**Four-wheel robot chassis for teaching labs**

**Who and why**
- Schools, colleges and robot clubs need a drivable base for their own boards, sensors and code.
- They run a fleet for years, and their own technician repairs it.

**Volume**
- 2,000 a year.

**Driving**
- Carries 1.5 kg, spread over the top.
- Turns on its own spot within a 450 mm circle, fully loaded, on floors with friction up to 1.
- At least 0.6 m/s on the level, even with the battery nearly empty.
- Clears 35 mm obstacles between the wheels.
- Drives for 1.5 hours on a charge, without the owner's electronics.

**Handling**
- At most 2.0 kg ready to drive, battery included, so that a pupil can carry it.
- One hand control on top cuts the drive.
- Charges without being opened.
- Looks like a small off-road vehicle, for open days.

**Must fit**
- A standard hobby servo let into the top near the front: body 40.5 x 20 mm, 30 mm deep below its ears, M3 screws on 10 x 48 to 49.5 mm.
- Owners' boards and sensors on the top and at both ends, with M2.5 and M3 screws and no drilling.
- 5 V at up to 3 A, and a serial command link, for the owner's electronics.
- The labs' 18 to 24 V, 1 A adapters, with 5.5 x 2.1 mm barrel plugs.

**Environment**
- Dry ground, indoors and out. No rain or puddles.
- Constant shaking from rough ground; nothing may work loose.

**Repair**
- A technician can replace any wheel, motor, battery, circuit board or bent body panel singly, with ordinary hand tools.

## Design

**What a turn asks of each wheel**

The hardest regular duty is turning on the spot with the payload on a grippy floor, so I start there. I expect the base to weigh 1.72 kg. The rubber is the least certain part and could bring that to 1.84 kg, so I size with the higher figure: 3.34 kg loaded, or 8.2 N on each wheel.

A steered front axle turns too wide. With a 148 mm wheelbase and 35 degrees of lock, the centre of the turn lies 148 / tan 35° = 211 mm from the middle of the rear axle. The outer tyre adds about 143 mm, which makes a circle of over 700 mm against the 450 allowed. So the wheels stay fixed and the two sides run at different speeds. The price is tyre scrub.

With a 148 mm wheelbase and a 228 mm track, each contact patch lies 136 mm from the centre, and 74/136 of its friction falls on the drive. At a friction of 1 that is 8.2 x 0.54 x 0.065 m = 0.29 N m per wheel. One motor per side, with a chain to the second wheel, would need 0.58 N m from its gearbox. A 25 mm spur gearbox is good for 0.39 N m continuously. Four such motors, one directly on each wheel, do the job without chains, and a failed one is replaced alone. Each motor's bridge limits its current to 1.35 A, which gives about 0.47 N m. The motor could stall at 2.2 N m, so this limit is what protects the gears.

**Wheel size and speed**

The body reaches 20 mm below the axle, and the end cap's play and screw heads add 2.8 mm. For 35 mm of clearance the wheel must be at least 2 x (35 + 22.8) = 116 mm across. I take 130 mm over the studs. The wheelbase then leaves 18 mm between the treads. The tyres also stand 39 mm ahead of the body, so they meet a wall first.

I choose the 74.83:1 gearing, for 130 rpm at 12 V. At 9.9 V, where the controller is to stop the drives, that is 107 rpm. Rolling drag takes under 2 rpm, which leaves 0.72 m/s, or 0.68 if the studs press flat.

**A box round four motors and a servo**

The servo settles the body. It hangs between the two front motors, which are 54 mm long and face outward. In a body 141 mm wide their tags and leads leave 21 mm between them, just enough for the servo's 20 mm. The body is 40 mm high, which leaves 38.5 mm from the deck's top to the floor for the servo's 30. The battery, 106 x 34 x 25 mm, lies across the floor behind the servo, and the driver board sits behind that.

A folded tray with a lid would have fewer joints, but one bent corner would scrap the whole tray. I use six panels instead: floor, deck, two side channels and two end caps. Each can be replaced alone, at the price of sixteen body screws. The panels are 1.5 mm 5052 aluminium and weigh about 320 g. The same panels in 1 mm steel would weigh about 620 g and bring the base to the 2.0 kg limit. At 2,000 sets a year I have them laser-cut and folded, so the many holes need no press tools, and then anodised. Steel clinch nuts in the channels give threads that outlast repeated opening. The nut holes lie too near the bends to be cut in the flat, so they are drilled after folding.

**The overhung wheel**

The gearbox's own bronze bush carries the wheel. An outer bearing would need another bracket in the 14 mm between wall and tyre. The ground's 8.2 N, less the wheel's own 1.8 N, acts 46 mm from the middle of a bush 7.5 mm long and 4 mm in bore. If the bush takes all of that moment, its edge sees 6 x 6.4 x 46 / (4 x 7.5²), about 8 MPa. In a turn the side force at the tread raises this to 17 MPa at a friction of 0.8, and to 20 at 1. The 4 mm shaft then bends at about 120 MPa. Plain steel bears about 200 MPa for good, so the shaft suits driving, but not loaded drops off a kerb. The bush is in doubt: sintered bronze is usually held to about 14 MPa in running, which straight driving keeps to and loaded turns exceed. A longer bush or a second bearing has to be settled before release.

A brass coupler takes the shaft at one end and drives the rim through a 12 mm hexagon at the other. The rim is ABS, moulded and chrome plated, since looks count and 8,000 a year justify a tool. A rigid frame on four wheels needs some give, and sprung arms would put joints between motor and body. The give comes from hollow natural-rubber tyres with a foam ring inside. The tread is directional, but one tyre serves both sides when turned round on its rim.

**Power and wiring**

The pack holds 11.1 V x 2.6 Ah = 28.9 Wh. At a mean 18 W that is 1.6 hours. The four bridges can draw 5.4 A together, behind an 8 A fuse. The toggle switch signals a power transistor, so its thin leads carry almost nothing from the battery. Its other position gives the charging socket its return, so the base charges only with the drives off. Switch and charging socket share an acrylic plate 20 mm above the rear of the deck, which leaves room for their tags and leads. The battery, panel and motor plugs are of three different series, so those cannot be crossed. The four motor plugs are alike and can be, so each needs a mark to match its header, which isn't in the model yet. The front motors' leads pass round the ends of the pack. A triangular window in the deck gives fingers access to the fuse, the battery and panel plugs and the owner's sockets.

**Building it, and getting back in**

Board and battery go on the open floor first. Each channel drops onto two pilot pins and is screwed fast. The motors come in at the open ends, push their bosses into the walls and are screwed from outside. Deck, caps, switch plate and wheels follow. The screws in metal have a nylon patch or thread lock against shaking.

A wheel comes off with one M4 screw. A motor is slower, because the switch plate bridges deck and rear cap. Wheel, coupler, plate, deck, cap and motor make sixteen screws. The leads are soldered and tied to the motor, so spares are kept ready wired, one kind for each corner: the leads differ in length front to rear, and in polarity left to right.

**Against the brief**

- Payload 1.5 kg: met by the deck, still open for the gearbox bushes. About 58 mm of deck is left across its centre line, and 15 N over a 129 mm span gives 22 MPa there, against a yield of about 160. How fast the gearbox bushes wear under it is to be tested.
- Turning: met for space and torque, still open for the gearbox bushes. The envelope's diagonal is 400 mm, and 0.29 N m is needed against 0.39 rated.
- Speed: met, 0.68 to 0.72 m/s at 9.9 V against the 0.6 asked.
- Clearance: 42 mm with round tyres. They may sag 7 mm under load before this is missed; to be tested.
- Running time: 1.6 h worked, a thin margin; to be tested. A pack that has lost 7% of its capacity falls short, so a larger one must be found, or the labs asked how soon they would replace it. An owner drawing the full 15 W at 5 V would nearly halve it.
- Mass: met by estimate, 1.72 kg and 1.84 at worst, against 2.0. The board's components aren't modelled, but the 160 g left should cover them; a complete base is to be weighed.
- Hand control and closed charging: both sit on the plate, outside the body. That the power transistor cuts the drive is to be tested with the board.
- Charger, 5 V supply and serial link: to be tested on the board, with its firmware.
- Servo: met, in a 41.5 x 20.5 mm opening with 4.5 mm holes on 10 x 49.
- Boards and sensors: met, with M2.5 holes on the deck, 5 mm slots there that take M3 screws with washers, and holes for both sizes at the ends.
- Dry ground and shaking: the body is open, which dry ground allows. Screw locking is to be tested.
- Repair: met, with the slow motor change as its weak spot. The driver board reaches about 4 mm under the rear motors, so it has to be tilted out. Tyres are glued on, so a worn one is replaced as a whole wheel, and left and right wheels are separate spares.
- Looks: chrome rims and studded tyres; to be judged by the labs.

design.py (build123d, millimetres) builds the pieces and their assembly, and ends with product, the parts list, where each made piece names the folder of its shop programs. Its other words: bodies: what moves as one, the first standing still; joins: how the copies of a body hold; joints: a tree, each at 0 in the pose drawn; holds_by: the pair that keeps a setting, or hand, or load; flexible: thin and springy; rolls: how it runs on the floor; cables: drawn only; order: each copy with the way it comes from, and how far; show: about six seconds of the product at work; along: threaded on before the wire is fixed; in_place: wound, tied or threaded where it sits; carries: the load of its use; yearly: how many are made in a year; spec: the ratings, loads, sizes and flows of such a product; drives: what moves each axis; tools: tool points with their payload. Part 1 of 2:

FILE: design.py
"""Four-wheel skid-steer robot chassis. The axles lie along x, the front faces -y, the robot's left is +x."""

import math

from build123d import *


# Running gear
TYRE_D = 130  # over the studs
AXLE_Z = TYRE_D / 2
WHEELBASE = 148
TRACK = 228

# Body: two side channels, two end caps, deck and floor
SHEET = 1.5
BEND_R = 1.5
BODY_L, BODY_W, BODY_H = 200, 141, 40
DECK_Z, FLOOR_Z = AXLE_Z + BODY_H / 2, AXLE_Z - BODY_H / 2
M3_CLEAR, M25_CLEAR = 3.2, 2.7
BODY_HOLE = 3.4
SCREW_X, PLATE_SCREW_Y, CAP_SCREW_Y = 64.5, 56.5, 84.5
SEAM_Y, SEAM_GAP = 80, 0.3
CORNER_R = 1

# End cap
FACET_ANGLE, FACET_RUN = 35, 10
FACET_RISE = FACET_RUN * math.tan(math.radians(FACET_ANGLE))  # the same facet below
CAP_PLAY = 0.4  # over the side channels; it lies at the lower lip, which springs up under its screws
CAP_H = BODY_H + CAP_PLAY
FACET_PITCH, FACET_COUNT = 15, 9
STRIP_PITCH, STRIP_COUNT = 18, 7
ROSE_D, ROSE_CIRCLE, ROSE_SIDE_X = 8, 16.5, 18.5
CROSS_D, CROSS_X = 5.5, 45

# Side channel
CHANNEL_H = BODY_H - 2 * SHEET
CHANNEL_L, FLANGE_W = 178, 12
NOSE_H, NOSE_GAP = CHANNEL_H - 2 * (BEND_R + SHEET), 0.5  # the web runs on into each end cap
RAMP_L, RAMP_ANGLE = 3.5, 75  # the nose's slope goes on round so much of each bend, and leads the cap's lips onto the flanges
SIDE_HOLE_D, SIDE_HOLE_Y = 4, 45
FLANGE_NUTS = [end * y for y in (PLATE_SCREW_Y, CAP_SCREW_Y) for end in (-1, 1)]
CLINCH_HOLE = 4.2  # M3 self-clinching nuts and standoffs
PILOT_D, PILOT_L, PILOT_SEAT, PILOT_HOLE, PILOT_Y = 3, 6, 3.5, 3.3, 35  # two pins in the floor locate each channel
PILOT_RIBS = (3.7, 0.7)  # diameter and length of the ribbed head, which drives the sheet into the pin's groove

# Deck
SLOT_W = 5
LONG_SLOTS = [(25, -46.5, 54), (34, 24.5, 55)]  # x to each side, y, length
CROSS_SLOT = (-10, 36, 6)  # y, length, width
WIRE_SLOT = (51, 32, 5)
WINDOW_X, WINDOW_Y, WINDOW_R = 21, 35.5, 6  # the corners' centres of the right-angled cable window
SERVO_Y, SERVO_W, SERVO_L = -47, 20.5, 41.5  # takes a standard-size hobby servo
SERVO_HOLE, SERVO_HOLES = 4.5, (10, 49)  # for M3 screws through that servo's ears, whose holes lie on 10 x 48 to 49.5
SERVO_SLIT = (1.5, 57.5)
BOARD_HOLE_D = 2.8  # for the buyer's boards and sensors
PAIRED_HOLES = [(43, -58), (55, -58), (43, -70), (55, -70), (42, -76), (55, -12), (26.5, 0.5), (55.5, 61)]
SINGLE_HOLES = [(48.5, 4.5), (48.5, 54), (-42, 0), (-42, 5.5), (-24.5, 16.5), (-24.5, 45.5), (-48.5, 50), (-42, 54.5)]

# Switch plate and what it carries
PLATE_W, PLATE_L, PLATE_T, PLATE_R = 63, 34, 2.5, 2
PLATE_Y = 72
PLATE_NOTCH = (28, 16, 7)  # mouth, bottom, depth
PLATE_SLOT = (-9, 22, 3)  # y from the middle, length, width
POST_H, POST_AF, POST_STUD, POST_DEPTH = 20, 5.5, 6, 10
FRONT_POSTS = [(side * 26.5, 59) for side in (-1, 1)]
REAR_POSTS = [(side * STRIP_PITCH, CAP_SCREW_Y) for side in (-1, 1)]
PLATE_Z = DECK_Z + POST_H
SWITCH_X, JACK_X = -19.5, 17
SWITCH_D, SWITCH_BUSH, SWITCH_CASE = 6, 6.5, (13.2, 7.9, 9.7)
SWITCH_PIVOT, SWITCH_LEVER, SWITCH_TILT = 4.5, 10.5, 12.5
SWITCH_TAGS = [-4.7, 0, 4.7]
JACK_D, JACK_NECK, JACK_BODY = 8, 5, (9.5, 9.7)  # takes a 5.5 x 2.1 barrel plug
JACK_TAGS = [-2.4, 2.4]
PANEL_PLAY, PANEL_NUT_H = 0.2, 2
TAG = (0.8, 2, 4)  # thickness, width, length
SLEEVE_D, SLEEVE_L = 3, 4.5

# 25 mm gearmotor
GEARBOX_D, GEARBOX_L, CAN_D, CAN_L, BRUSH_CAP_L = 25, 23, 24.4, 28, 3
MOTOR_L = GEARBOX_L + CAN_L + BRUSH_CAP_L
BOSS_D, BOSS_H, BUSH_L = 7, 2.5, 7.5
MOTOR_SCREWS, MOTOR_THREAD = 17, 4.5
SHAFT_D, SHAFT_FLAT, SHAFT_L, FLAT_L = 4, 3.5, 12.5, 8
MOTOR_TAG_R, MOTOR_TAG_ROOT = 8, 2
MOTOR_X = BODY_W / 2 - SHEET
MOTOR_RPM, STALL_TORQUE, STALL_AMPS = 130, 2.2, 5  # at 12 V
RATED_TORQUE, PEAK_TORQUE = 0.39, 0.47  # what the gearbox bears for good, and what the bridge's current limit gives

# Coupler
COUPLER_D, COUPLER_L, COUPLER_X = 10, 35, 72.5
HEX_AF, HEX_L = 12, 7  # the 12 mm hexagon of model car wheels
COUPLER_BORE, COUPLER_BORE_L = 4.03, 11
COUPLER_TAP_L, COUPLER_DRILL_L, M4_DRILL = 11, 14, 3.3
SET_SCREW_Z = 5
LONG_SCREW = 10  # M3, in the couplers and the switch plate
COUPLER_EDGE = 0.5

# Rim: z runs outward from the middle of the tyre
RIM_D, RIM_W, LIP_T = 61, 53, 2
SEAT_R, RIM_WALL = 27, 2
BEAD_W, BEAD_RIB_H, BEAD_RIB_W = 4, 1.5, 1.5
LIP_Z = RIM_W / 2 - LIP_T
BEAD_Z = LIP_Z - BEAD_W
STEP_R, STEP_Z = 23, 19
RING_R, RING_Z = 19.5, 13
WEB_Z = 10.5  # the back of the ring, where the mould parts
BOLT_COUNT, BOLT_D, BOLT_H = 21, 1.8, 1.2
SPOKES, SPOKE_W, SPOKE_TOP, SPOKE_BACK = 7, 2.6, 15, 5
FORK_R, FORK_W, FORK_ANGLE = 11.5, 2.2, 13
RIB_T, RIB_Z = 1.8, -23
HUB_R, HUB_TOP, HUB_FLOOR, POCKET_R = 9, 16, 3, 6.5
SOCKET_AF, SOCKET_L = HEX_AF + 0.2, 6
VENT_D = 2  # lets the tyre breathe
HUB_SEAT = COUPLER_X + COUPLER_L - TRACK / 2
M4_CLEAR, WASHER_T = 4.3, 0.8
DRAFT = 1

# Tyre: points are (radius, z)
TYRE_W = 59
TYRE_WALL = 1.8
BAR_R, BAR_ARC, BAR_EDGE_Z, BAR_SHOULDER = 61.5, 15, 26, (52, TYRE_W / 2)  # the crown is round for so many degrees to each side
CASE_R, CASE_ARC, CASE_END = 58.3, 21, (44, 29.3)
LINING = CASE_R - TYRE_WALL, CASE_ARC, (43, 26.9)  # radius, arc and end of the inside
SIDEWALL = [(33.5, 26.8), (42, 28.6)]
BARS = 18
GROOVE = [(-0.3, -7.3, 13.4), (16, 1.2, 14), (23, 4.4, 14.4), (32, 4.4, 14.8)]  # z, place round the tyre, width
GROOVE_DEPTH, GROOVE_LEAN = 23, 16
STUDS = [(6.5, -3.7, TYRE_D / 2), (21, 3.2, 62)]  # z, angle on the bar, radius of the tip
STUD_TIP, STUD_ROOT, STUD_H = 2.2, 5.2, 5
FOAM_W, FOAM_BORE_W = 46, 35

# Driver board, battery and wiring
PCB_W, PCB_L, PCB_T, PCB_R = 110, 52, 1.6, 2
PCB_Y, PCB_LIFT = 40, 5  # the fuse and the user's sockets lie under the deck's cable window
PCB_Z = FLOOR_Z + PCB_LIFT
PCB_HOLES = [(side * x, y) for x, y in ((25, -9), (50, 17)) for side in (-1, 1)]
PACK_SIZE, PACK_R, PACK_Y = (106, 34, 25), 3, -7  # behind the servo's cut-out, which is free down to the floor
PAD_SIZE = (110, PACK_SIZE[1], 1)
PACK_Z = FLOOR_Z + SHEET + PAD_SIZE[2]
STRAP_W, STRAP_T, STRAP_SPAN, STRAP_LAP = 10, 1.2, 60, 24
STRAP_SLOT = (13, 3)
LEAD_TIE_W, LEAD_TIE_T, LEAD_TIE_HEAD, LEAD_TIE_X = 2.5, 1, (5, 3.6, 4.7), 26
WIRE_D, WIRE_PITCH = 1.6, 1.8  # AWG 22, 0.33 mm2: motors and panel
BATTERY_WIRE_D, SENSOR_WIRE_D = 2.4, 1.8  # AWG 16, 1.3 mm2, and AWG 20 for the pack's thermistor
WIRE_BEND = 3.1  # diameters
FRONT_LANE, LANE_SLANT, MOTOR_LEAD_Z = 59, 15, 68
SLOT_LEAD_X, PANEL_LEAD_Z, BATTERY_LEAD_Z = 10, 72, 78
PLUG_GRIP = 0.06
XH = dict(pitch=2.5, ends=4.9, deep=5.75, high=7, mated=9.8, pin=0.64, hole=1, row=0.5)  # JST XH; the row of pins stands behind the middle
EH = dict(pitch=2.5, ends=5, deep=3.8, high=6, mated=8.1, pin=0.64, hole=0.95, row=0.3)  # JST EH, whose plug passes the deck's wire slot
VH = dict(pitch=3.96, ends=3.9, deep=8.5, high=9.4, mated=16.5, pin=1.14, hole=1.7, row=0.5)  # JST VH
PIN_HEADER_P = 2.54  # pitch of the pins and of the rows
PIN_HEADER_N = 3  # pins in a row
PIN_HEADER_ROWS = 1  # rows
PIN_HEADER_L = 7.62  # length of the plastic bar
PIN_HEADER_WIDE = 2.54  # width of the plastic bar
PIN_HEADER_BAR = 2.54  # thickness of the plastic bar along the pins
PIN_HEADER_PIN = 0.64  # side of the square pin
PIN_HEADER_OUT = 6  # length of pin that mates, beyond the bar
PIN_HEADER_TAIL = 3  # pin below the board's top
PIN_HEADER_ANGLE = 0  # 0 straight, 90 angled
PIN_HEADER_BACK = 0  # from the front board row to the bar, when angled
STRIP = dict(pitch=PIN_HEADER_P, hole=1, row=0)  # the pin header, which takes a hobby servo's plug
CONNECTORS = {  # series, poles, its middle on the board; only the motors' plugs are alike
    "battery": (VH, 3, (0.5, -16)), "panel": (EH, 5, (-10, -3)), "payload": (XH, 6, (11, -3)), "servo": (STRIP, PIN_HEADER_N, (12.25, -9)),
    "front right": (XH, 2, (-47.5, -18.5)), "front left": (XH, 2, (47.5, -18.5)),
    "rear right": (XH, 2, (-34.5, -18.5)), "rear left": (XH, 2, (34.5, -18.5)),
}

# Wheels: side, end, and where the tread stands
WHEELS = {"front right": (-1, -1, 14), "front left": (1, -1, 7), "rear right": (-1, 1, 5), "rear left": (1, 1, 1)}

UP = (Align.CENTER, Align.CENTER, Align.MIN)
DOWN = (Align.CENTER, Align.CENTER, Align.MAX)


def lean(height, angle=DRAFT):
    return height * math.tan(math.radians(angle))


def polar(radius, angle):
    return radius * math.cos(math.radians(angle)), radius * math.sin(math.radians(angle))


def mirrored(points):
    return [(r, -z) for r, z in reversed(points)]


# Body

def make_deck():
    with BuildPart() as deck:
        with BuildSketch():
            RectangleRounded(BODY_W, 2 * (SEAM_Y - SEAM_GAP), CORNER_R)
        extrude(amount=SHEET)
        with BuildSketch():
            for x, y, length in LONG_SLOTS:
                with Locations((-x, y), (x, y)):
                    SlotOverall(length, SLOT_W, rotation=90)
            for y, length, width in (CROSS_SLOT, WIRE_SLOT):
                with Locations((0, y)):
                    SlotOverall(length, width)
            with Locations((0, SERVO_Y)):
                Rectangle(SERVO_W, SERVO_L)
                Rectangle(*SERVO_SLIT)
        extrude(amount=SHEET, mode=Mode.SUBTRACT)
        with BuildSketch():
            Polygon((-WINDOW_X, WINDOW_Y), (0, WINDOW_Y - WINDOW_X), (WINDOW_X, WINDOW_Y), align=None)
            offset(amount=WINDOW_R)
        extrude(amount=SHEET, mode=Mode.SUBTRACT)
        with Locations((0, SERVO_Y)), GridLocations(*SERVO_HOLES, 2, 2):
            Hole(SERVO_HOLE / 2)
        with Locations(*SINGLE_HOLES, *[(side * x, y) for x, y in PAIRED_HOLES for side in (-1, 1)]):
            Hole(BOARD_HOLE_D / 2)
        with Locations(*FRONT_POSTS):
            Hole(M3_CLEAR / 2)
        with GridLocations(2 * SCREW_X, 2 * PLATE_SCREW_Y, 2, 2):
            Hole(BODY_HOLE / 2)
    return deck.part


def make_floor():
    with BuildPart() as floor:
        with BuildSketch():
            RectangleRounded(BODY_W, 2 * (SEAM_Y - SEAM_GAP), CORNER_R)
            with Locations((0, PACK_Y)), GridLocations(STRAP_SPAN, PACK_SIZE[1] + STRAP_SLOT[1], 2, 2):
                SlotOverall(*STRAP_SLOT, mode=Mode.SUBTRACT)
        extrude(amount=SHEET)
        with Locations((0, PCB_Y)), Locations(*PCB_HOLES):
            Hole(CLINCH_HOLE / 2)
        with GridLocations(2 * SCREW_X, 2 * PLATE_SCREW_Y, 2, 2):
            Hole(BODY_HOLE / 2)
        with GridLocations(2 * SCREW_X, 2 * PILOT_Y, 2, 2):
            Hole(PILOT_SEAT / 2)
    return floor.part


def folded(corners):
    """The section of a sheet that is folded along these outside corners, always to the left."""
    with BuildSketch() as section:
        for inset, mode in ((0, Mode.ADD), (SHEET, Mode.SUBTRACT)):
            points = [Vector(p) for p in corners]
            inward = [Vector(0, 0, 1).cross(b - a).normalized() for a, b in zip(points, points[1:])]
            mitres = [(m + n) / (1 + m.dot(n)) for m, n in zip(inward[:1] + inward, inward + inward[-1:])]
            with BuildLine():
                side = FilletPolyline(*[p + m * inset for p, m in zip(points, mitres)], radius=BEND_R + SHEET - inset)
                Line(side @ 1, side @ 0)
            make_face(mode=mode)
    return section.sketch


def make_end_cap():
    # the upright face lies on z = 0, and z runs into the body
    top, face, reach = CAP_H / 2, CAP_H / 2 - FACET_RISE, BODY_L / 2 - SEAM_Y
    section = folded([(-top, reach), (-top, FACET_RUN), (-face, 0), (face, 0), (top, FACET_RUN), (top, reach)])
    with BuildPart() as cap:
        extrude(Plane.YZ * section, amount=BODY_W / 2, both=True)
        fillet(cap.edges().filter_by(Axis.Y).group_by(Axis.Z)[-1], CORNER_R)
        Hole(ROSE_D / 2)
        with PolarLocations(ROSE_CIRCLE / 2, 8):
            Hole(M25_CLEAR / 2)
        with GridLocations(2 * ROSE_SIDE_X, 0, 2, 1):
            Hole(M3_CLEAR / 2)
        with GridLocations(2 * CROSS_X, 0, 2, 1):
            Hole(CROSS_D / 2)
            with PolarLocations(ROSE_CIRCLE / 2, 4):
                Hole(M25_CLEAR / 2)
        for side in (-1, 1):
            facet = Plane((0, side * (top + face) / 2, FACET_RUN / 2), x_dir=(1, 0, 0), z_dir=(0, side * FACET_RUN, -FACET_RISE))
            with Locations(facet), GridLocations(FACET_PITCH, 0, FACET_COUNT, 1):
                Hole(M25_CLEAR / 2, 2 * SHEET)
        with Locations(Plane((0, 0, BODY_L / 2 - CAP_SCREW_Y), x_dir=(1, 0, 0), z_dir=(0, 1, 0))):
            with GridLocations(STRIP_PITCH, 0, STRIP_COUNT, 1):
                Hole(M3_CLEAR / 2)
            with GridLocations(2 * SCREW_X, 0, 2, 1):
                Hole(BODY_HOLE / 2)
    return cap.part


def web_outline():
    """The corners of a side channel's web with both its noses."""
    tip, root = BODY_L / 2 - SHEET - NOSE_GAP, CHANNEL_L / 2 + RAMP_L
    nose = [(tip, NOSE_H / 2 - lean(tip - root, FACET_ANGLE)), (root, NOSE_H / 2)]
    return [(end * x, end * y) for end in (1, -1) for x, y in mirrored(nose) + nose]


def flange_ramp(section):
    """What a slanted edge of the blank leaves of a bend beyond the flange's end."""
    cuts = 5
    with BuildPart() as ramp:
        for k in range(cuts + 1):
            down, out = polar(1, RAMP_ANGLE * k / cuts)
            with BuildSketch(Plane((CHANNEL_L / 2 - 1, NOSE_H / 2, BEND_R + SHEET), x_dir=(1, 0, 0), z_dir=(0, down, out))), Locations((0, BEND_R / 2)):
                Rectangle(1 + RAMP_L * (1 - k / cuts), BEND_R + SHEET, align=(Align.MIN, Align.MIN))
        loft()
        extrude(Plane.YZ.offset(CHANNEL_L / 2) * section, amount=2 * RAMP_L, dir=(1, 0, 0), mode=Mode.INTERSECT)
    return ramp.part


def make_side_channel():
    # the web lies on z = 0, and z runs into the body
    top, row = CHANNEL_H / 2, BODY_W / 2 - SCREW_X
    section = folded([(-top, FLANGE_W), (-top, 0), (top, 0), (top, FLANGE_W)])
    ramp = flange_ramp(section)
    with BuildPart() as channel:
        extrude(Plane.YZ * section, amount=CHANNEL_L / 2, both=True)
        fillet(channel.edges().filter_by(Axis.Y).group_by(Axis.Z)[-1], CORNER_R)
        with BuildSketch():
            Polygon(*web_outline(), align=None)
        extrude(amount=SHEET)
        with PolarLocations(0, 2):
            add([ramp, mirror(ramp, Plane.YZ, mode=Mode.PRIVATE)])
        with GridLocations(WHEELBASE, 0, 2, 1):
            Hole((BOSS_D + 0.2) / 2)
            with GridLocations(MOTOR_SCREWS, 0, 2, 1):
                Hole(M3_CLEAR / 2)
        with GridLocations(2 * SIDE_HOLE_Y, 0, 2, 1):
            Hole(SIDE_HOLE_D / 2)
        with Locations(*[Location((x, 0, row), (90, 0, 0)) for x in FLANGE_NUTS]):
            Hole(CLINCH_HOLE / 2)
        with Locations(*[Location((end * PILOT_Y, -top, row), (90, 0, 0)) for end in (-1, 1)]):
            Hole(PILOT_HOLE / 2, SHEET)
    return channel.part


def make_switch_plate():
    mouth, bottom, depth = PLATE_NOTCH
    with BuildPart() as plate:
        with BuildSketch() as outline:
            Rectangle(PLATE_W, PLATE_L)
            with Locations((0, (PLATE_L - depth) / 2)):
                Trapezoid(mouth, depth, math.degrees(math.atan2(depth, (mouth - bottom) / 2)), rotation=180, mode=Mode.SUBTRACT)
            fillet(outline.vertices(), PLATE_R)
            with Locations((0, PLATE_SLOT[0])):
                SlotOverall(*PLATE_SLOT[1:], mode=Mode.SUBTRACT)
        extrude(amount=PLATE_T)
        with Locations(*[(x, y - PLATE_Y) for x, y in FRONT_POSTS + REAR_POSTS]):
            Hole(BODY_HOLE / 2)
        for x, neck in ((SWITCH_X, SWITCH_D), (JACK_X, JACK_D)):
            with Locations((x, 0)):
                Hole((neck + PANEL_PLAY) / 2)
    return plate.part


# Wheel

def make_coupler():
    corner, edge = HEX_AF / math.sqrt(3), COUPLER_EDGE
    with BuildPart() as coupler:
        with BuildSketch(Plane.XZ):
            bore_point, drill_point = COUPLER_BORE_L + lean(COUPLER_BORE / 2, 31), COUPLER_L - COUPLER_DRILL_L - lean(M4_DRILL / 2, 31)
            Polygon((COUPLER_BORE / 2 + edge, 0), (COUPLER_D / 2 - edge, 0), (COUPLER_D / 2, edge), (COUPLER_D / 2, COUPLER_L - HEX_L),
                    (corner + edge, COUPLER_L - HEX_L), (corner + edge, COUPLER_L - corner - 2 * edge + HEX_AF / 2), (HEX_AF / 2 - edge, COUPLER_L),
                    (2 + edge / 2, COUPLER_L), (2, COUPLER_L - edge / 2), (2, COUPLER_L - COUPLER_TAP_L), (M4_DRILL / 2, COUPLER_L - COUPLER_TAP_L),
                    (M4_DRILL / 2, COUPLER_L - COUPLER_DRILL_L), (0, drill_point), (0, bore_point), (COUPLER_BORE / 2, COUPLER_BORE_L),
                    (COUPLER_BORE / 2, edge), align=None)
        revolve(axis=Axis.Z)
        with BuildSketch():
            RegularPolygon(HEX_AF / 2, 6, major_radius=False)
        extrude(amount=COUPLER_L, mode=Mode.INTERSECT)
        with Locations(Location((0, 0, SET_SCREW_Z), (0, 90, 0))):
            Cylinder(1.5, COUPLER_D, align=UP, mode=Mode.SUBTRACT)  # M3
    return coupler.part


def make_rim(vented=True):
    lip, edge, bore, slope = RIM_D / 2, RIM_W / 2, SEAT_R - RIM_WALL, 0.1
    rib_r, rib_z, well = SEAT_R + BEAD_RIB_H, BEAD_Z - BEAD_RIB_W, STEP_R + RIM_WALL
    seat = [(SEAT_R, rib_z), (rib_r, rib_z + slope), (rib_r, BEAD_Z - slope), (SEAT_R, BEAD_Z), (SEAT_R, LIP_Z), (lip, LIP_Z + 2 * slope), (lip, edge), (bore + slope * 3, edge)]
    with BuildPart() as rim:
        with BuildSketch(Plane.XZ) as barrel:
            Polygon(*mirrored(seat), (SEAT_R, WEB_Z + 1.5), (well, RING_Z), (well, STEP_Z - 2.5), (SEAT_R, STEP_Z - 1.5), *seat,
                    (bore + slope, STEP_Z), (STEP_R, STEP_Z), (STEP_R - lean(STEP_Z - RING_Z), RING_Z), (RING_R + slope, RING_Z), (RING_R, WEB_Z),
                    (bore - 3 * slope, WEB_Z), align=None)
            fillet([v for v in barrel.vertices() if abs(v.Y) == edge], 1.5)
            fillet([v for v in barrel.vertices() if v.Y == STEP_Z], 0.9)
            fillet([v for v in barrel.vertices() if v.X == well or v.Y == RING_Z and v.X > RING_R + 1], 0.6)
        revolve(axis=Axis.Z)
        # forked spokes
        with BuildSketch(Plane.XY.offset(WEB_Z)) as spokes:
            with PolarLocations(0, SPOKES):
                add(spoke_outline())
        extrude(amount=SPOKE_TOP - WEB_Z, taper=3 * DRAFT)
        extrude(spokes.sketch, amount=WEB_Z - SPOKE_BACK, dir=(0, 0, -1), taper=DRAFT)
        # a rib behind each spoke
        with BuildPart(mode=Mode.PRIVATE) as rib:
            with BuildSketch(Plane.XZ):
                Polygon((HUB_R - 1, WEB_Z), (HUB_R - 1, HUB_SEAT - SOCKET_L + 1), (bore + 1, RIB_Z), (bore + 1, WEB_Z), align=None)
            extrude(amount=RIB_T, both=True)
            with BuildSketch(Plane.YZ):
                foot = RIB_T / 2 - lean(WEB_Z - RIB_Z, 0.6)
                Polygon((-RIB_T / 2, WEB_Z), (-foot, RIB_Z), (foot, RIB_Z), (RIB_T / 2, WEB_Z), align=None)
            extrude(amount=lip, mode=Mode.INTERSECT)
        with PolarLocations(0, SPOKES):
            add(rib.part)
        with BuildSketch(Plane.XZ) as hub:
            mouth, floor = HUB_SEAT - SOCKET_L, HUB_SEAT + HUB_FLOOR
            Polygon((M4_CLEAR / 2, mouth), (HUB_R - lean(WEB_Z - mouth), mouth), (HUB_R, WEB_Z), (HUB_R - lean(HUB_TOP - WEB_Z), HUB_TOP),
                    (POCKET_R + lean(HUB_TOP - floor), HUB_TOP), (POCKET_R, floor), (M4_CLEAR / 2, floor), align=None)
            fillet(hub.vertices().group_by(Axis.Y)[-1], 0.6)
        revolve(axis=Axis.Z)
        with BuildSketch(Plane.XY.offset(mouth)):
            RegularPolygon(SOCKET_AF / 2, 6, major_radius=False)
        extrude(amount=SOCKET_L, mode=Mode.SUBTRACT)
        with BuildSketch(Plane.XY.offset(mouth)):
            RegularPolygon(SOCKET_AF / 2 + 0.5, 6, major_radius=False)
        extrude(amount=1, taper=45, mode=Mode.SUBTRACT)
        # moulded bolt heads
        with Locations((0, 0, RING_Z)), PolarLocations((RING_R + STEP_R) / 2, BOLT_COUNT):
            Cone(BOLT_D / 2, BOLT_D / 2 - 0.2, BOLT_H, align=UP)
        if vented:
            with Locations(Location((-SEAT_R, 0, 0), (0, -90, 0))):
                Hole(VENT_D / 2, 2 * RIM_WALL)
    return rim.part


def spoke_outline():
    reach = RING_R + 1
    with BuildSketch() as spoke:
        with Locations(((HUB_R - 1.5 + FORK_R) / 2, 0)):
            Rectangle(FORK_R - HUB_R + 1.5, SPOKE_W)
        for side in (-1, 1):
            fork, end = Vector(FORK_R - 1, 0), Vector(polar(reach, side * FORK_ANGLE))
            with Locations((fork + end) / 2):
                Rectangle((end - fork).length, FORK_W, rotation=math.degrees(math.atan2((end - fork).Y, (end - fork).X)))
    return spoke.sketch


def crown(radius, angle, end):
    """Inside a BuildLine: an arc across the tread, and a tangent arc down each shoulder."""
    arc = CenterArc((0, 0), radius, -angle, 2 * angle)
    TangentArc(arc @ 1, end, tangent=arc % 1)
    TangentArc(arc @ 0, *mirrored([end]), tangent=-(arc % 0))


def tyre_inside():
    """The room in the tyre, from its beads outward."""
    with BuildPart() as room:
        with BuildSketch(Plane.XZ):
            with BuildLine():
                crown(*LINING)
                wall = [(SEAT_R, BEAD_Z), (RIM_D / 2 - 1, BEAD_Z), (SIDEWALL[0][0], SIDEWALL[0][1] - TYRE_WALL), LINING[2]]
                Polyline(*mirrored(wall), *wall)
            make_face()
        revolve(axis=Axis.Z)
    return room.part


def tread_groove(side):
    """What is left out between two bars of one half of the tread."""
    with BuildPart() as groove:
        for way, mode in ((1, Mode.ADD), (-1, Mode.INTERSECT)):  # both flanks lean in
            with BuildSketch(Plane.YZ.offset(BAR_R + 1)):
                flank = [(place + way * width / 2, side * z) for z, place, width in GROOVE]
                Polygon(*[*flank, (-way * BAR_R, flank[-1][1]), (-way * BAR_R, flank[0][1])][::way * -side], align=None)
            extrude(amount=GROOVE_DEPTH, dir=(-1, -way * lean(1, GROOVE_LEAN), 0), mode=mode)
        with BuildSketch(Plane.XZ):
            with BuildLine():
                crown(CASE_R, CASE_ARC, CASE_END)
                beside = [(SEAT_R, TYRE_W), (CASE_END[0] - 1, TYRE_W), CASE_END]
                Polyline(*mirrored(beside), *beside)
            make_face()
        revolve(axis=Axis.Z, mode=Mode.SUBTRACT)
    return groove.part


def make_tyre():
    pitch = 360 / BARS
    with BuildPart() as tyre:
        with BuildSketch(Plane.XZ):
            with BuildLine():
                arc = CenterArc((0, 0), BAR_R, -BAR_ARC, 2 * BAR_ARC)
                for end, side in ((arc @ 0, -1), (arc @ 1, 1)):
                    slope = Line(end, (end.X - lean(BAR_EDGE_Z - abs(end.Y), BAR_ARC), side * BAR_EDGE_Z))
                    TangentArc(slope @ 1, (BAR_SHOULDER[0], side * BAR_SHOULDER[1]), tangent=slope % 1)
                bead = [(SEAT_R, LIP_Z), (RIM_D / 2 + 0.2, LIP_Z + 0.2), (RIM_D / 2 + 0.6, SIDEWALL[0][1] - 0.5), SIDEWALL[0]]
                Polyline(*mirrored(bead), *bead)
                ThreePointArc(*SIDEWALL, BAR_SHOULDER)
                ThreePointArc(*mirrored([*SIDEWALL, BAR_SHOULDER]))
            make_face()
        revolve(axis=Axis.Z)
        for side, stagger in ((-1, 0), (1, pitch / 2)):
            for z, angle, tip in STUDS:
                with PolarLocations(0, BARS, stagger + angle), Locations(Location((tip, 0, side * z), (0, 90, 0))):
                    Cone(STUD_ROOT / 2, STUD_TIP / 2, STUD_H, align=DOWN)
        for side, stagger in ((-1, 0), (1, pitch / 2)):
            groove = tread_groove(side)
            with PolarLocations(0, BARS, stagger + pitch / 2):
                add(groove, mode=Mode.SUBTRACT)
        add(tyre_inside(), mode=Mode.SUBTRACT)
    return tyre.part


def make_foam():
    with BuildPart() as foam:
        with BuildSketch(Plane.XZ):
            with BuildLine():
                top, arc, _ = LINING
                flank = [(SEAT_R + lean(FOAM_BORE_W / 2), FOAM_BORE_W / 2), (SIDEWALL[0][0] + 3, FOAM_W / 2), (top - 9, FOAM_W / 2), polar(top, arc)]
                CenterArc((0, 0), top, -arc, 2 * arc)
                Polyline(*mirrored(flank), (SEAT_R, 0), *flank)
            make_face()
        revolve(axis=Axis.Z)
    return foam.part


# Bought: gearmotor, with its face on z = 0 and its shaft toward +z

def make_gearbox():
    with BuildPart() as gearbox:
        Cylinder(GEARBOX_D / 2, GEARBOX_L, align=DOWN)
        chamfer(gearbox.edges().filter_by(GeomType.CIRCLE), 0.4)
        Hole(BOSS_D / 2, BUSH_L - BOSS_H)
        with GridLocations(0, MOTOR_SCREWS, 1, 2):
            Hole(1.5, MOTOR_THREAD)
    return gearbox.part


def make_output_bush():
    with BuildPart() as bush:
        with Locations((0, 0, BOSS_H)):
            Cylinder(BOSS_D / 2, BUSH_L, align=DOWN)
        chamfer(bush.edges().group_by(Axis.Z)[-1], 0.4)
        Hole(SHAFT_D / 2 + 0.015)
    return bush.part


def make_output_shaft():
    with BuildPart() as shaft:
        with Locations((0, 0, SHAFT_L)):
            Cylinder(SHAFT_D / 2, SHAFT_L + BUSH_L - BOSS_H - 0.1, align=DOWN)
        chamfer(shaft.edges().group_by(Axis.Z)[-1], 0.3)
        with Locations((SHAFT_FLAT, 0, SHAFT_L)):
            Box(SHAFT_D, SHAFT_D, FLAT_L, align=DOWN, mode=Mode.SUBTRACT)
    return shaft.part


def make_motor_can():
    with BuildPart() as can:
        with Locations((0, 0, -GEARBOX_L)):
            Cylinder(CAN_D / 2, CAN_L, align=DOWN)
        fillet(can.edges().group_by(Axis.Z)[-1], 1)
    return can.part


def make_brush_cap():
    with BuildPart() as cap:
        with Locations((0, 0, -MOTOR_L)):
            Cylinder(CAN_D / 2 - 0.3, BRUSH_CAP_L, align=UP)
            chamfer(cap.edges().group_by(Axis.Z)[0], 0.5)
            Cylinder(3.2, 1.5, align=DOWN)  # rear bearing
            with GridLocations(2 * MOTOR_TAG_R, 0, 2, 1):
                Box(*TAG[:2], MOTOR_TAG_ROOT, align=UP, mode=Mode.SUBTRACT)
    return cap.part


def make_tag(root=0):
    with BuildPart() as tag, Locations((0, 0, root)):
        Box(*TAG[:2], TAG[2] + root, align=DOWN)
    return tag.part


def make_capacitor():
    with BuildPart() as capacitor:
        Cylinder(2.5, 1.8)
        fillet(capacitor.edges().filter_by(GeomType.CIRCLE), 0.7)
        Cylinder(0.3, 2 * MOTOR_TAG_R - TAG[0], rotation=(0, 90, 0))
    return capacitor.part


# Bought: switch and socket, seated behind the plate on z = 0

def make_switch_bush():
    length, width, depth = SWITCH_CASE
    with BuildPart() as bush:
        Box(length - 3, width, depth - 1, align=DOWN)  # steel strap round the case
        with Locations((0, 0, -0.5)):
            Box(length, width - 0.8, depth, align=DOWN, mode=Mode.SUBTRACT)
        Cylinder(SWITCH_D / 2, SWITCH_BUSH, align=UP)
        chamfer(bush.edges().group_by(Axis.Z)[-1], 0.4)
        with Locations((0, 0, SWITCH_BUSH)):
            Hole(2.05, SWITCH_BUSH - SWITCH_PIVOT + 2.05)
    return bush.part


def make_switch_case():
    length, width, depth = SWITCH_CASE
    with BuildPart() as case:
        with Locations((0, 0, -depth)):
            Box(length, width - 0.8, depth - 0.5, align=UP)
    return case.part


def make_switch_lever():
    with BuildPart() as lever:
        Sphere(2)
        Cone(0.9, 1.2, SWITCH_LEVER, align=UP)
        fillet(lever.edges().group_by(Axis.Z)[-1], 0.6)
    return lever.part


def make_jack_body():
    with BuildPart() as body:
        Cylinder(JACK_BODY[0] / 2, JACK_BODY[1], align=DOWN)
        chamfer(body.edges().group_by(Axis.Z)[0], 0.6)
        Hole(JACK_D / 2, 3)
        Hole(2.85, 5)
        Hole(1, 8)
    return body.part


def make_jack_neck():
    with BuildPart() as neck:
        with Locations((0, 0, JACK_NECK)):
            Cylinder(JACK_D / 2, JACK_NECK + 3, align=DOWN)
        chamfer(neck.edges().group_by(Axis.Z)[-1], 0.3)
        Hole(2.85)
    return neck.part


def make_jack_pin():
    with BuildPart() as pin:
        with Locations((0, 0, -8)):
            Cylinder(1, 11.5, align=UP)
        fillet(pin.edges().group_by(Axis.Z)[-1], 0.6)
    return pin.part


def make_sleeve():
    with BuildPart() as sleeve:
        Cylinder(SLEEVE_D / 2, SLEEVE_L, align=DOWN)
        Box(*TAG, align=DOWN, mode=Mode.SUBTRACT)
        with Locations((0, 0, -TAG[2])):
            Cylinder(TAG[1] / 2 + 0.1, SLEEVE_L, align=DOWN, mode=Mode.SUBTRACT)
    return sleeve.part


# Driver board, connectors and battery

def make_board():
    with BuildPart() as board:
        with BuildSketch():
            RectangleRounded(PCB_W, PCB_L, PCB_R)
        extrude(amount=PCB_T)
        with Locations(*PCB_HOLES):
            Hole(M3_CLEAR / 2)
        for series, poles, (x, y) in CONNECTORS.values():
            with Locations((x, y + series["row"])), GridLocations(series["pitch"], 0, poles, 1):
                Hole(series["hole"] / 2)
    return board.part


def plug_size(series, poles):
    return (poles - 1) * series["pitch"] + series["ends"] - 1.6, series["deep"] - 1.6


def make_header(series, poles):
    length, depth = plug_size(series, poles)
    with BuildPart() as header:
        Box(length + 1.6, depth + 1.6, series["high"], align=UP)
        with Locations((0, 0, 2)):
            Box(length, depth, series["high"], align=UP, mode=Mode.SUBTRACT)
            with Locations((0, -depth / 2)):
                Box(1.4, 2, series["high"], align=UP, mode=Mode.SUBTRACT)  # keyway
        with Locations((0, series["row"])), GridLocations(series["pitch"], 0, poles, 1):
            Box(series["pin"], series["pin"], PCB_T + 1.6, align=DOWN)
    return header.part


def pin_header_helper():
    # the pins; those of an angled header run up from the board, then out along +x
    ys = [(n - (PIN_HEADER_N - 1) / 2) * PIN_HEADER_P for n in range(PIN_HEADER_N)]
    edge = (PIN_HEADER_WIDE - (PIN_HEADER_ROWS - 1) * PIN_HEADER_P) / 2
    with BuildPart() as pins:
        for k in range(PIN_HEADER_ROWS):
            rise = PIN_HEADER_ANGLE / 90 * (edge + k * PIN_HEADER_P) + PIN_HEADER_PIN / 2
            with Locations(*[(-k * PIN_HEADER_P, y, -PIN_HEADER_TAIL) for y in ys]):
                Box(PIN_HEADER_PIN, PIN_HEADER_PIN, PIN_HEADER_TAIL + rise, align=(Align.CENTER, Align.CENTER, Align.MIN))
            start = -PIN_HEADER_ANGLE / 90 * k * PIN_HEADER_P - PIN_HEADER_PIN / 2
            with Locations(Location((0, 0, PIN_HEADER_ANGLE / 90 * edge), (0, PIN_HEADER_ANGLE, 0))):
                with Locations(*[(-k * PIN_HEADER_P, y, start) for y in ys]):
                    Box(PIN_HEADER_PIN, PIN_HEADER_PIN, PIN_HEADER_BACK + PIN_HEADER_BAR + PIN_HEADER_OUT - start, align=(Align.CENTER, Align.CENTER, Align.MIN))
    return pins.part


def make_pin_header_bar():
    edge = (PIN_HEADER_WIDE - (PIN_HEADER_ROWS - 1) * PIN_HEADER_P) / 2
    with BuildPart() as bar:
        with Locations(Location((0, 0, PIN_HEADER_ANGLE / 90 * edge), (0, PIN_HEADER_ANGLE, 0))):
            with Locations((edge - PIN_HEADER_WIDE / 2, 0, PIN_HEADER_BACK + PIN_HEADER_BAR / 2)):
                Box(PIN_HEADER_WIDE, PIN_HEADER_L, PIN_HEADER_BAR)
            notches = [(x, (n - PIN_HEADER_N / 2) * PIN_HEADER_P, PIN_HEADER_BACK + PIN_HEADER_BAR / 2) for n in range(1, PIN_HEADER_N) for x in (edge, edge - PIN_HEADER_WIDE)]
            with Locations(*[Location(at, (0, 0, 45)) for at in notches]):
                Box(PIN_HEADER_P / 4, PIN_HEADER_P / 4, PIN_HEADER_BAR + 1, mode=Mode.SUBTRACT)  # where the strip snaps
        add(pin_header_helper(), mode=Mode.SUBTRACT)
    return bar.part


def make_pin_header_pins():
    return pin_header_helper()


def make_plug(series, poles):
    length, depth = plug_size(series, poles)
    with BuildPart() as plug:
        with Locations((0, 0, 2)):
            Box(length + PLUG_GRIP, depth, series["mated"] - 2, align=UP)
            chamfer(plug.edges().group_by(Axis.Z)[0], 0.4)
            with Locations((0, -depth / 2, 1)):
                Box(1.2, 1.4, series["high"] - 2, align=UP)  # key
        with Locations((0, 0, series["mated"])):
            Box(length + 1, depth + 1, 1, align=DOWN)  # grip
    return plug.part


def make_pack():
    with BuildPart() as pack:
        Box(*PACK_SIZE, align=UP)
        fillet(pack.edges().filter_by(Axis.X), PACK_R)
        fillet(pack.faces().filter_by(Axis.X).edges(), 1.5)
    return pack.part


def make_pad():
    with BuildPart() as pad:
        with BuildSketch():
            RectangleRounded(*PAD_SIZE[:2], 3)
        extrude(amount=PAD_SIZE[2])
    return pad.part


def make_lead_tie():
    """Round a motor's can, and over its two leads on the +x side."""
    with BuildPart() as tie:
        with BuildSketch():
            for grow, mode in ((LEAD_TIE_T, Mode.ADD), (0, Mode.SUBTRACT)):
                radius = CAN_D / 2 + grow
                over_leads = [(radius + WIRE_D, WIRE_PITCH), polar(radius, 38)]
                Circle(radius, mode=mode)
                Polygon((0, 0), *mirrored(over_leads), *over_leads, align=None, mode=mode)
        extrude(amount=LEAD_TIE_W / 2, both=True)
        with Locations((0, (CAN_D + LEAD_TIE_HEAD[1]) / 2 + 0.1)):
            Box(*LEAD_TIE_HEAD)
    return tie.part


def make_strap():
    """Round the pack and through the floor, with its ends lapped on top."""
    width, height = PACK_SIZE[1], PACK_SIZE[2] + PAD_SIZE[2] + SHEET
    with BuildPart() as strap:
        with BuildSketch(Plane.YZ):
            with Locations((0, height / 2)):
                RectangleRounded(width + 2 * STRAP_T, height + 2 * STRAP_T, STRAP_T)
                RectangleRounded(width, height, 0.1, mode=Mode.SUBTRACT)
            with Locations((0, height + 1.5 * STRAP_T)):
                Rectangle(STRAP_LAP, STRAP_T)
        extrude(amount=STRAP_W / 2, both=True)
    return strap.part


# Bought: fasteners

def make_pan_screw(d, length):
    """ISO 7045, cross recess."""
    head_d, head_h = {3: (5.6, 2.4), 4: (8, 3.1)}[d]
    with BuildPart() as screw:
        with BuildSketch(Plane.XZ):
            with BuildLine():
                Polyline((0, head_h), (0, -length), (0.38 * d, -length), (d / 2, 0.12 * d - length), (d / 2, 0), (head_d / 2, 0), (head_d / 2, 0.45 * head_h))
                Line((0, head_h), (0.2 * head_d, head_h))
                TangentArc((0.2 * head_d, head_h), (head_d / 2, 0.45 * head_h), tangent=(1, 0))
            make_face()
        revolve(axis=Axis.Z)
        for plane in (Plane.XZ, Plane.YZ):
            with BuildSketch(plane):
                Polygon((-d / 2, head_h), (-d / 6, 0.3 * head_h), (d / 6, 0.3 * head_h), (d / 2, head_h), align=None)
            extrude(amount=d / 9, both=True, mode=Mode.SUBTRACT)
    return screw.part


def make_nut(d, flats, height):
    with BuildPart() as nut:
        Cylinder(0.59 * flats, height, align=UP)
        chamfer(nut.edges().filter_by(GeomType.CIRCLE), 0.06 * flats)
        with BuildSketch():
            RegularPolygon(flats / 2, 6, major_radius=False)
        extrude(amount=height, mode=Mode.INTERSECT)
        Hole(d / 2)
    return nut.part


def make_washer():
    """ISO 7089 M4."""
    with BuildPart() as washer:
        Cylinder(4.5, WASHER_T, align=UP)
        Hole(M4_CLEAR / 2)
    return washer.part


def make_clinch_nut():
    with BuildPart() as nut:
        Cylinder(3.15, 1.5, align=UP)
        Cylinder(CLINCH_HOLE / 2, 0.9, align=DOWN)
        Hole(1.5)
    return nut.part


def make_clinch_standoff():
    with BuildPart() as standoff:
        Cylinder(CLINCH_HOLE / 2, PCB_LIFT, align=UP)
        Hole(1.5)
    return standoff.part


def make_pilot_pin():
    with BuildPart() as pin:
        Cylinder(PILOT_RIBS[0] / 2, PILOT_RIBS[1], align=UP)
        Cylinder(PILOT_SEAT / 2, SHEET, align=UP)
        Cylinder(PILOT_D / 2, PILOT_L, align=UP)
        chamfer(pin.edges().group_by(Axis.Z)[-1], 0.7)
    return pin.part


def make_post():
    with BuildPart() as post:
        with BuildSketch():
            RegularPolygon(POST_AF / 2, 6, major_radius=False, rotation=30)
        extrude(amount=POST_H)
        Cylinder(1.5, POST_STUD, align=DOWN)
        chamfer(post.edges().group_by(Axis.Z)[0], 0.3)
        with Locations((0, 0, POST_H)):
            Hole(1.5, POST_DEPTH)
    return post.part


# Places

FLIP = Rot(180, 0, 0)
SIDES = [Rot(0, 0, turn) * Plane((-BODY_W / 2, 0, AXLE_Z), x_dir=(0, 1, 0), z_dir=(1, 0, 0)).location for turn in (0, 180)]
ENDS = [Rot(0, 0, turn) * Plane((0, -BODY_L / 2, DECK_Z - CAP_H / 2), x_dir=(-1, 0, 0), z_dir=(0, 1, 0)).location for turn in (0, 180)]
SWITCH_AT, JACK_AT = Pos(SWITCH_X, PLATE_Y, PLATE_Z), Pos(JACK_X, PLATE_Y, PLATE_Z)
PANEL_TAGS = [SWITCH_AT * Pos(x, 0, -SWITCH_CASE[2]) for x in SWITCH_TAGS] + [JACK_AT * Pos(x, 0, -JACK_BODY[1]) for x in JACK_TAGS]


def axle(wheel, x):
    """On a wheel's axle, x from the middle of the robot, with z outward and x up."""
    side, end, _ = WHEELS[wheel]
    return Plane((side * x, end * WHEELBASE / 2, AXLE_Z), x_dir=(0, 0, 1), z_dir=(side, 0, 0)).location


def tread(wheel):
    """All four tyres run the same way round."""
    side, end, turn = WHEELS[wheel]
    return Pos(side * TRACK / 2, end * WHEELBASE / 2, AXLE_Z) * Rot(0, 90, 0) * Rot(0, 0, turn)


def lead_tie_at(wheel):
    side, end, _ = WHEELS[wheel]
    return Plane((side * LEAD_TIE_X, end * WHEELBASE / 2, AXLE_Z), x_dir=(0, -end, 0), z_dir=(-end, 0, 0)).location


def connector(name):
    _, _, (x, y) = CONNECTORS[name]
    return Pos(x, PCB_Y + y, PCB_Z + PCB_T)


def corners(y):
    return [(side * SCREW_X, end * y) for end in (-1, 1) for side in (-1, 1)]

if __name__ == "__main__":
    end_cap, channel, coupler, rim, tyre, foam = make_end_cap(), make_side_channel(), make_coupler(), make_rim(), make_tyre(), make_foam()
    gearbox, bush, shaft, can, brush_cap = make_gearbox(), make_output_bush(), make_output_shaft(), make_motor_can(), make_brush_cap()
    tag, motor_tag, capacitor, sleeve, strap, post = make_tag(), make_tag(MOTOR_TAG_ROOT), make_capacitor(), make_sleeve(), make_strap(), make_post()
    short_screw, long_screw, wheel_screw = make_pan_screw(3, 5), make_pan_screw(3, LONG_SCREW), make_pan_screw(4, 12)
    nut, washer, clinch_nut, standoff = make_nut(3, 5.5, 2.4), make_washer(), make_clinch_nut(), make_clinch_standoff()
    header, plug, lead_tie, pilot_pin = make_header(XH, 2), make_plug(XH, 2), make_lead_tie(), make_pilot_pin()
    assembly = Compound(children=[
        Pos(0, 0, FLOOR_Z) * make_floor(),  # Floor-1
        Pos(0, 0, DECK_Z - SHEET) * make_deck(),  # Deck-1
        *[at * channel for at in SIDES],  # Side channel
        *[at * end_cap for at in ENDS],  # End cap
        *[at * Pos(x, way * (CHANNEL_H / 2 - SHEET), BODY_W / 2 - SCREW_X) * Rot(way * 90, 0, 0) * clinch_nut for at in SIDES for way in (-1, 1) for x in FLANGE_NUTS],  # Clinch nut
        *[Pos(x, y, FLOOR_Z) * pilot_pin for x, y in corners(PILOT_Y)],  # Pilot pin
        *[Pos(x, y, FLOOR_Z) * FLIP * short_screw for x, y in corners(PLATE_SCREW_Y)],  # Body screw, nylon patch
        *[Pos(x, y, DECK_Z - CAP_H) * FLIP * short_screw for x, y in corners(CAP_SCREW_Y)],  # Body screw, nylon patch
        *[Pos(x, y, DECK_Z) * short_screw for x, y in corners(PLATE_SCREW_Y) + corners(CAP_SCREW_Y)],  # Body screw, nylon patch
        *[axle(w, MOTOR_X) * gearbox for w in WHEELS],  # Gearbox
        *[axle(w, MOTOR_X) * bush for w in WHEELS],  # Output bush
        *[axle(w, MOTOR_X) * shaft for w in WHEELS],  # Output shaft
        *[axle(w, MOTOR_X) * can for w in WHEELS],  # Motor can
        *[axle(w, MOTOR_X) * brush_cap for w in WHEELS],  # Brush cap
        *[axle(w, MOTOR_X - MOTOR_L) * Pos(way * MOTOR_TAG_R, 0, 0) * motor_tag for w in WHEELS for way in (1, -1)],  # Motor terminal
        *[axle(w, MOTOR_X - MOTOR_L - TAG[2] + 1) * capacitor for w in WHEELS],  # Suppression capacitor
        *[lead_tie_at(w) * lead_tie for w in WHEELS],  # Lead tie
        *[axle(w, BODY_W / 2) * Pos(0, way * MOTOR_SCREWS / 2, 0) * short_screw for w in WHEELS for way in (-1, 1)],  # Motor screw, nylon patch
        *[axle(w, COUPLER_X) * coupler for w in WHEELS],  # Coupler
        *[axle(w, COUPLER_X + SET_SCREW_Z) * Pos(SHAFT_FLAT - SHAFT_D / 2 + LONG_SCREW, 0, 0) * Rot(0, 90, 0) * long_screw for w in WHEELS],  # Coupler screw, thread lock
        *[axle(w, TRACK / 2) * rim for w in WHEELS],  # Rim
        *[tread(w) * tyre for w in WHEELS],  # Tyre
        *[tread(w) * foam for w in WHEELS],  # Foam insert
        *[axle(w, TRACK / 2 + HUB_SEAT + HUB_FLOOR) * washer for w in WHEELS],  # Wheel washer
        *[axle(w, TRACK / 2 + HUB_SEAT + HUB_FLOOR + WASHER_T) * wheel_screw for w in WHEELS],  # Wheel screw, nylon patch
        *[Pos(x, y, DECK_Z) * post for x, y in FRONT_POSTS + REAR_POSTS],  # Standoff
        *[Pos(x, y, DECK_Z - SHEET) * FLIP * nut for x, y in FRONT_POSTS + REAR_POSTS],  # Standoff nut, locking varnish
        Pos(0, PLATE_Y, PLATE_Z) * make_switch_plate(),  # Switch plate-1
        *[Pos(x, y, PLATE_Z + PLATE_T) * long_screw for x, y in FRONT_POSTS + REAR_POSTS],  # Plate screw
        SWITCH_AT * make_switch_bush(),  # Switch bush-1
        SWITCH_AT * make_switch_case(),  # Switch case-1
        SWITCH_AT * Pos(0, 0, SWITCH_PIVOT) * Rot(0, -SWITCH_TILT, 0) * make_switch_lever(),  # Switch lever-1
        SWITCH_AT * Pos(0, 0, PLATE_T) * make_nut(SWITCH_D, 8, PANEL_NUT_H),  # Switch nut-1
        *[at * tag for at in PANEL_TAGS[:3]],  # Switch terminal
        JACK_AT * make_jack_body(),  # Socket body-1
        JACK_AT * make_jack_neck(),  # Socket neck-1
        JACK_AT * make_jack_pin(),  # Socket pin-1
        JACK_AT * Pos(0, 0, PLATE_T) * make_nut(JACK_D, 10, PANEL_NUT_H),  # Socket nut-1
        *[at * tag for at in PANEL_TAGS[3:]],  # Socket terminal
        *[at * sleeve for at in PANEL_TAGS],  # Shrink sleeve
        *[Pos(x, PCB_Y + y, FLOOR_Z) * standoff for x, y in PCB_HOLES],  # Board standoff
        Pos(0, PCB_Y, PCB_Z) * make_board(),  # Driver board-1
        *[Pos(x, PCB_Y + y, PCB_Z + PCB_T) * short_screw for x, y in PCB_HOLES],  # Board screw, nylon patch
        *[connector(w) * header for w in WHEELS],  # Motor header
        *[connector(w) * plug for w in WHEELS],  # Motor plug
        connector("battery") * make_header(VH, 3),  # Battery header-1
        connector("battery") * make_plug(VH, 3),  # Battery plug-1
        connector("panel") * make_header(EH, 5),  # Panel header-1
        connector("panel") * make_plug(EH, 5),  # Panel plug-1
        connector("payload") * make_header(XH, 6),  # Payload header-1
        connector("servo") * Rot(0, 0, 90) * make_pin_header_bar(),  # Servo header bar-1
        connector("servo") * Rot(0, 0, 90) * make_pin_header_pins(),  # Servo header pins-1
        Pos(0, PACK_Y, FLOOR_Z + SHEET) * make_pad(),  # Battery pad-1
        Pos(0, PACK_Y, PACK_Z) * make_pack(),  # Battery pack-1
        *[Pos(side * STRAP_SPAN / 2, PACK_Y, FLOOR_Z) * strap for side in (-1, 1)],  # Battery strap
    ])


def copies(piece, *numbers):
    return [f"{piece}-{n}" for n in numbers]


def pin(name, number):
    """Where a lead leaves a plug."""
    series, poles, _ = CONNECTORS[name]
    return tuple((connector(name) * Pos((number - (poles + 1) / 2) * series["pitch"], 0, series["mated"])).position)


def lead(colour, *way, d=WIRE_D):
    """A wire along these corners, each eased to a bend."""
    way = [Vector(p) for p in way]
    runs = [(b - a).normalized() for a, b in zip(way, way[1:])]
    through = [(way[0], runs[0])]
    for corner, before, after in zip(way[1:], runs, runs[1:]):
        ease = lean(WIRE_BEND * d, before.get_angle(after) / 2)
        through += [(corner - before * ease, before), (corner + after * ease, after)]
    through.append((way[-1], runs[-1]))
    return {"d": d, "finish": f"{colour} plastic", "through": [["frame", list(p), list(run)] for p, run in through]}


def motor_leads(wheel):
    """From the tags along the can, under its tie, and round to the plug; the front ones pass the ends of the pack."""
    side, end, _ = WHEELS[wheel]
    tag_x, tag_y = side * (MOTOR_X - MOTOR_L - TAG[2] + 0.5), end * (WHEELBASE / 2 - TAG[1] / 2)
    beside = end * (WHEELBASE - CAN_D - WIRE_D) / 2
    pins = [pin(wheel, 1), pin(wheel, 2)][::side]  # the right motors turn the other way
    leads = []
    for colour, way, (x, y, z) in zip(("red", "black"), (1, -1), pins):
        level, over = AXLE_Z + way * WIRE_PITCH / 2, MOTOR_LEAD_Z + way * WIRE_PITCH / 2
        past_pack = [(side * (FRONT_LANE - LANE_SLANT), beside, level), (side * FRONT_LANE, beside + LANE_SLANT, level), (side * FRONT_LANE, y, over)]
        lane = past_pack if end < 0 else [(x, beside, level)]
        leads.append(lead(colour, (tag_x, tag_y, AXLE_Z + way * MOTOR_TAG_R), (tag_x, beside, level), *lane, (x, y, over), (x, y, z)))
    return leads


def panel_lead(colour, tag, side, ring, number):
    """Through the deck's slot to the panel plug; ring counts from the middle of the slot."""
    x, y, z = (PANEL_TAGS[tag] * Pos(0, 0, -TAG[2])).position
    px, py, pz = pin("panel", number)
    slot_x, slot_y = side * (SLOT_LEAD_X + ring * WIRE_PITCH), WIRE_SLOT[0]
    level = PANEL_LEAD_Z + ring * EH["pitch"]
    return lead(colour, (x, y, z), (x, y - 1.2, DECK_Z + 1.2), (slot_x, slot_y + 3.5, DECK_Z + 4), (slot_x, slot_y - 5, level + 3), (px, py, level), (px, py, pz))


def battery_lead(colour, number, d):
    """From the plug over the pack and its strap, and into its right end."""
    x, y, z = pin("battery", number)
    lane, top = PACK_Y - x, PACK_Z + PACK_SIZE[2]
    return lead(colour, (PACK_R - PACK_SIZE[0] / 2, lane, top), (-STRAP_SPAN / 2 - STRAP_W, lane, BATTERY_LEAD_Z), (x, lane, BATTERY_LEAD_Z), (x, y, BATTERY_LEAD_Z), (x, y, z), d=d)


def thread(male, d, pitch, start, end, y=0):
    return {"male": male, "d": d, "pitch": pitch, "from": [0, y, start], "to": [0, y, end]}


def step(names, way=None, travel=20):
    return {"put": names, "from": way, "travel": travel} if way else {"put": names}


def gearmotor(n):
    return [f"{piece}-{n}" for piece in ("Gearbox", "Output bush", "Output shaft", "Motor can", "Brush cap")] + copies("Motor terminal", 2 * n - 1, 2 * n)


ABOVE, BELOW = [0, 0, 1], [0, 0, -1]
FOUR = (1, 2, 3, 4)
BODY_SCREW, MOTOR_SCREW, BOARD_SCREW, WHEEL_SCREW = [f"{place} screw, nylon patch" for place in ("Body", "Motor", "Board", "Wheel")]
SET_SCREW, POST_NUT = "Coupler screw, thread lock", "Standoff nut, locking varnish"
SWITCH = ["Switch bush-1", "Switch case-1", "Switch lever-1", *copies("Switch terminal", 1, 2, 3)]
JACK = ["Socket body-1", "Socket neck-1", "Socket pin-1", *copies("Socket terminal", 1, 2)]
PLUGS = [*copies("Motor plug", *FOUR), "Battery plug-1", "Panel plug-1"]
HEADERS = [*[name.replace("plug", "header") for name in PLUGS], "Payload header-1", "Servo header bar-1", "Servo header pins-1"]


def side_steps(n):
    """A bare side channel is set on its two pins, and screwed fast before the next."""
    return [{"group": f"side {n}", "steps": [step([f"Side channel-{n}"]),
                                             step(copies("Clinch nut", *range(8 * n - 7, 8 * n - 3)), ABOVE, 5),
                                             step(copies("Clinch nut", *range(8 * n - 3, 8 * n + 1)), BELOW, 5)]},
            step([f"@side {n}"], ABOVE, 50), step(copies(BODY_SCREW, n, n + 2), BELOW)]


def motor_steps(n, side, end):
    """A motor with its leads comes in at the open end of the body, and its boss into the wall."""
    return [{"group": f"motor {n}", "steps": [step(gearmotor(n)), step([f"Suppression capacitor-{n}"], [-side, 0, 0], 10), {"put": [f"Lead tie-{n}"], "in_place": "tied"}]},
            {"put": [f"@motor {n}"], "path": [[-side * (SHAFT_L + 1), 0, 0], [0, end * 40, 0]]},
            step(copies(MOTOR_SCREW, 2 * n - 1, 2 * n), [side, 0, 0])]


def wheel_steps(n, side):
    out = [side, 0, 0]
    # the foam is squeezed through a bead and the beads are stretched over the rim's lips
    return [step([f"Coupler-{n}"], out), step(copies(SET_SCREW, n), ABOVE),
            {"group": f"wheel {n}", "steps": [step([f"Tyre-{n}"]), step([f"Foam insert-{n}"], out, 70), step([f"Rim-{n}"], out, 70)]},
            {"group": f"wheel screw {n}", "steps": [step(copies(WHEEL_SCREW, n)), step([f"Wheel washer-{n}"], [-side, 0, 0])]},
            step([f"@wheel {n}"], out, 50), step([f"@wheel screw {n}"], out, 50)]


ALUMINIUM = {"material": "aluminium 5052-H32", "finish": "#e2e3e5 matt anodised aluminium"}
GEARMOTOR = f"gear motor 25 mm, 12 V, {MOTOR_RPM} rpm, spur gearbox 74.83:1, rated {RATED_TORQUE} N m, {STALL_TORQUE} N m and {STALL_AMPS} A at stall"
TOGGLE = "toggle switch M6, short lever, on-on, SPDT, 5 A 28 V DC"
BARREL = "DC barrel socket, panel 5.5 x 2.1, M8, 24 V 3 A"
PIN_HEADER = "pin header 1x3, 2.54 mm pitch, straight"
NYLON = {"material": "PA6", "finish": "#f1efe8 plastic"}
TINNED = {"material": "brass", "finish": "tinned", "grams": 0.06}

product = {
    "name": "Four-wheel skid-steer robot chassis",
    "yearly": 2000,
    "pieces": {
        "Floor": {"folder": "floor", **ALUMINIUM},
        "Deck": {"folder": "deck", **ALUMINIUM},
        "Side channel": {"folder": "side_channel", **ALUMINIUM},
        "End cap": {"folder": "end_cap", **ALUMINIUM},
        "Switch plate": {"folder": "switch_plate", "material": "acrylic", "finish": "black plastic"},
        "Coupler": {"folder": "coupler", "material": "brass C360", "finish": "nickel"},
        "Rim": {"folder": "rim", "material": "ABS", "finish": "chrome"},
        "Tyre": {"folder": "tyre", "material": "rubber NR", "finish": "black rubber"},
        "Foam insert": {"folder": "foam_insert", "material": "foam", "finish": "white foam"},
        "Driver board": {"folder": "driver_board", "material": "FR4", "finish": "black plastic"},
        "Gearbox": {"bought": GEARMOTOR, "material": "steel", "finish": "zinc steel", "grams": 39,
                    "threads": [thread(False, 3, 0.5, 0, -MOTOR_THREAD, way * MOTOR_SCREWS / 2) for way in (-1, 1)]},
        "Output bush": {"bought": GEARMOTOR, "material": "sintered bronze", "finish": "bronze", "grams": 1.4},
        "Output shaft": {"bought": GEARMOTOR, "material": "steel", "finish": "steel", "grams": 1.6},
        "Motor can": {"bought": GEARMOTOR, "material": "steel", "finish": "zinc steel", "grams": 46},
        "Brush cap": {"bought": GEARMOTOR, "material": "PA6", "finish": "black plastic", "grams": 3},
        "Motor terminal": {"bought": GEARMOTOR, **TINNED},
        "Suppression capacitor": {"bought": "ceramic disc capacitor 100 nF 50 V", "material": "ceramic, tinned copper leads", "finish": "#c9822b plastic", "grams": 0.2},
        "Switch bush": {"bought": TOGGLE, "material": "brass", "finish": "nickel", "grams": 2, "threads": [thread(True, SWITCH_D, 0.75, 0, SWITCH_BUSH)]},
        "Switch case": {"bought": TOGGLE, "material": "thermoset plastic", "finish": "#2f6fb8 plastic", "grams": 1.2},
        "Switch lever": {"bought": TOGGLE, "material": "brass", "finish": "chrome", "grams": 0.6},
        "Switch terminal": {"bought": TOGGLE, **TINNED},
        "Switch nut": {"bought": "panel nut M6 x 0.75", "material": "brass", "finish": "nickel", "grams": 0.5, "threads": [thread(False, SWITCH_D, 0.75, 0, PANEL_NUT_H)]},
        "Socket body": {"bought": BARREL, "material": "PA6", "finish": "black plastic", "grams": 1},
        "Socket neck": {"bought": BARREL, "material": "brass", "finish": "nickel", "grams": 1, "threads": [thread(True, JACK_D, 0.75, 0, JACK_NECK)]},
        "Socket pin": {"bought": BARREL, "material": "brass", "finish": "nickel", "grams": 0.2},
        "Socket terminal": {"bought": BARREL, **TINNED},
        "Socket nut": {"bought": "panel nut M8 x 0.75", "material": "brass", "finish": "nickel", "grams": 0.6, "threads": [thread(False, JACK_D, 0.75, 0, PANEL_NUT_H)]},
        "Shrink sleeve": {"bought": "heat-shrink sleeve 3.2 x 4.5", "material": "TPE", "finish": "black rubber", "grams": 0.03},
        "Battery pack": {"bought": "lithium polymer battery pack 3S, 11.1 V 2.6 Ah, with 10 A protection board, balancer and 10k thermistor",
                         "material": "cells in PVC wrap", "finish": "black plastic", "grams": 185},
        "Battery strap": {"bought": "hook-and-loop strap 10 x 160, nylon", "material": "PA66", "finish": "black plastic", "grams": 1.2, "flexible": True},
        "Battery pad": {"bought": "self-adhesive non-slip rubber pad 110 x 34 x 1", "material": "rubber EPDM", "finish": "black rubber", "grams": 4.3},
        "Lead tie": {"bought": "cable tie 2.5 x 160, nylon, 80 N", "material": "PA66", "finish": "black plastic", "grams": 0.45, "flexible": True},
        "Motor header": {"bought": "JST XH header B2B-XH-A, 3 A", **NYLON, "grams": 0.3},
        "Motor plug": {"bought": "JST XH plug XHP-2 with crimp contacts SXH-001T for AWG 22, 3 A", **NYLON, "grams": 0.3},
        "Battery header": {"bought": "JST VH header B3P-VH, 10 A", **NYLON, "grams": 1},
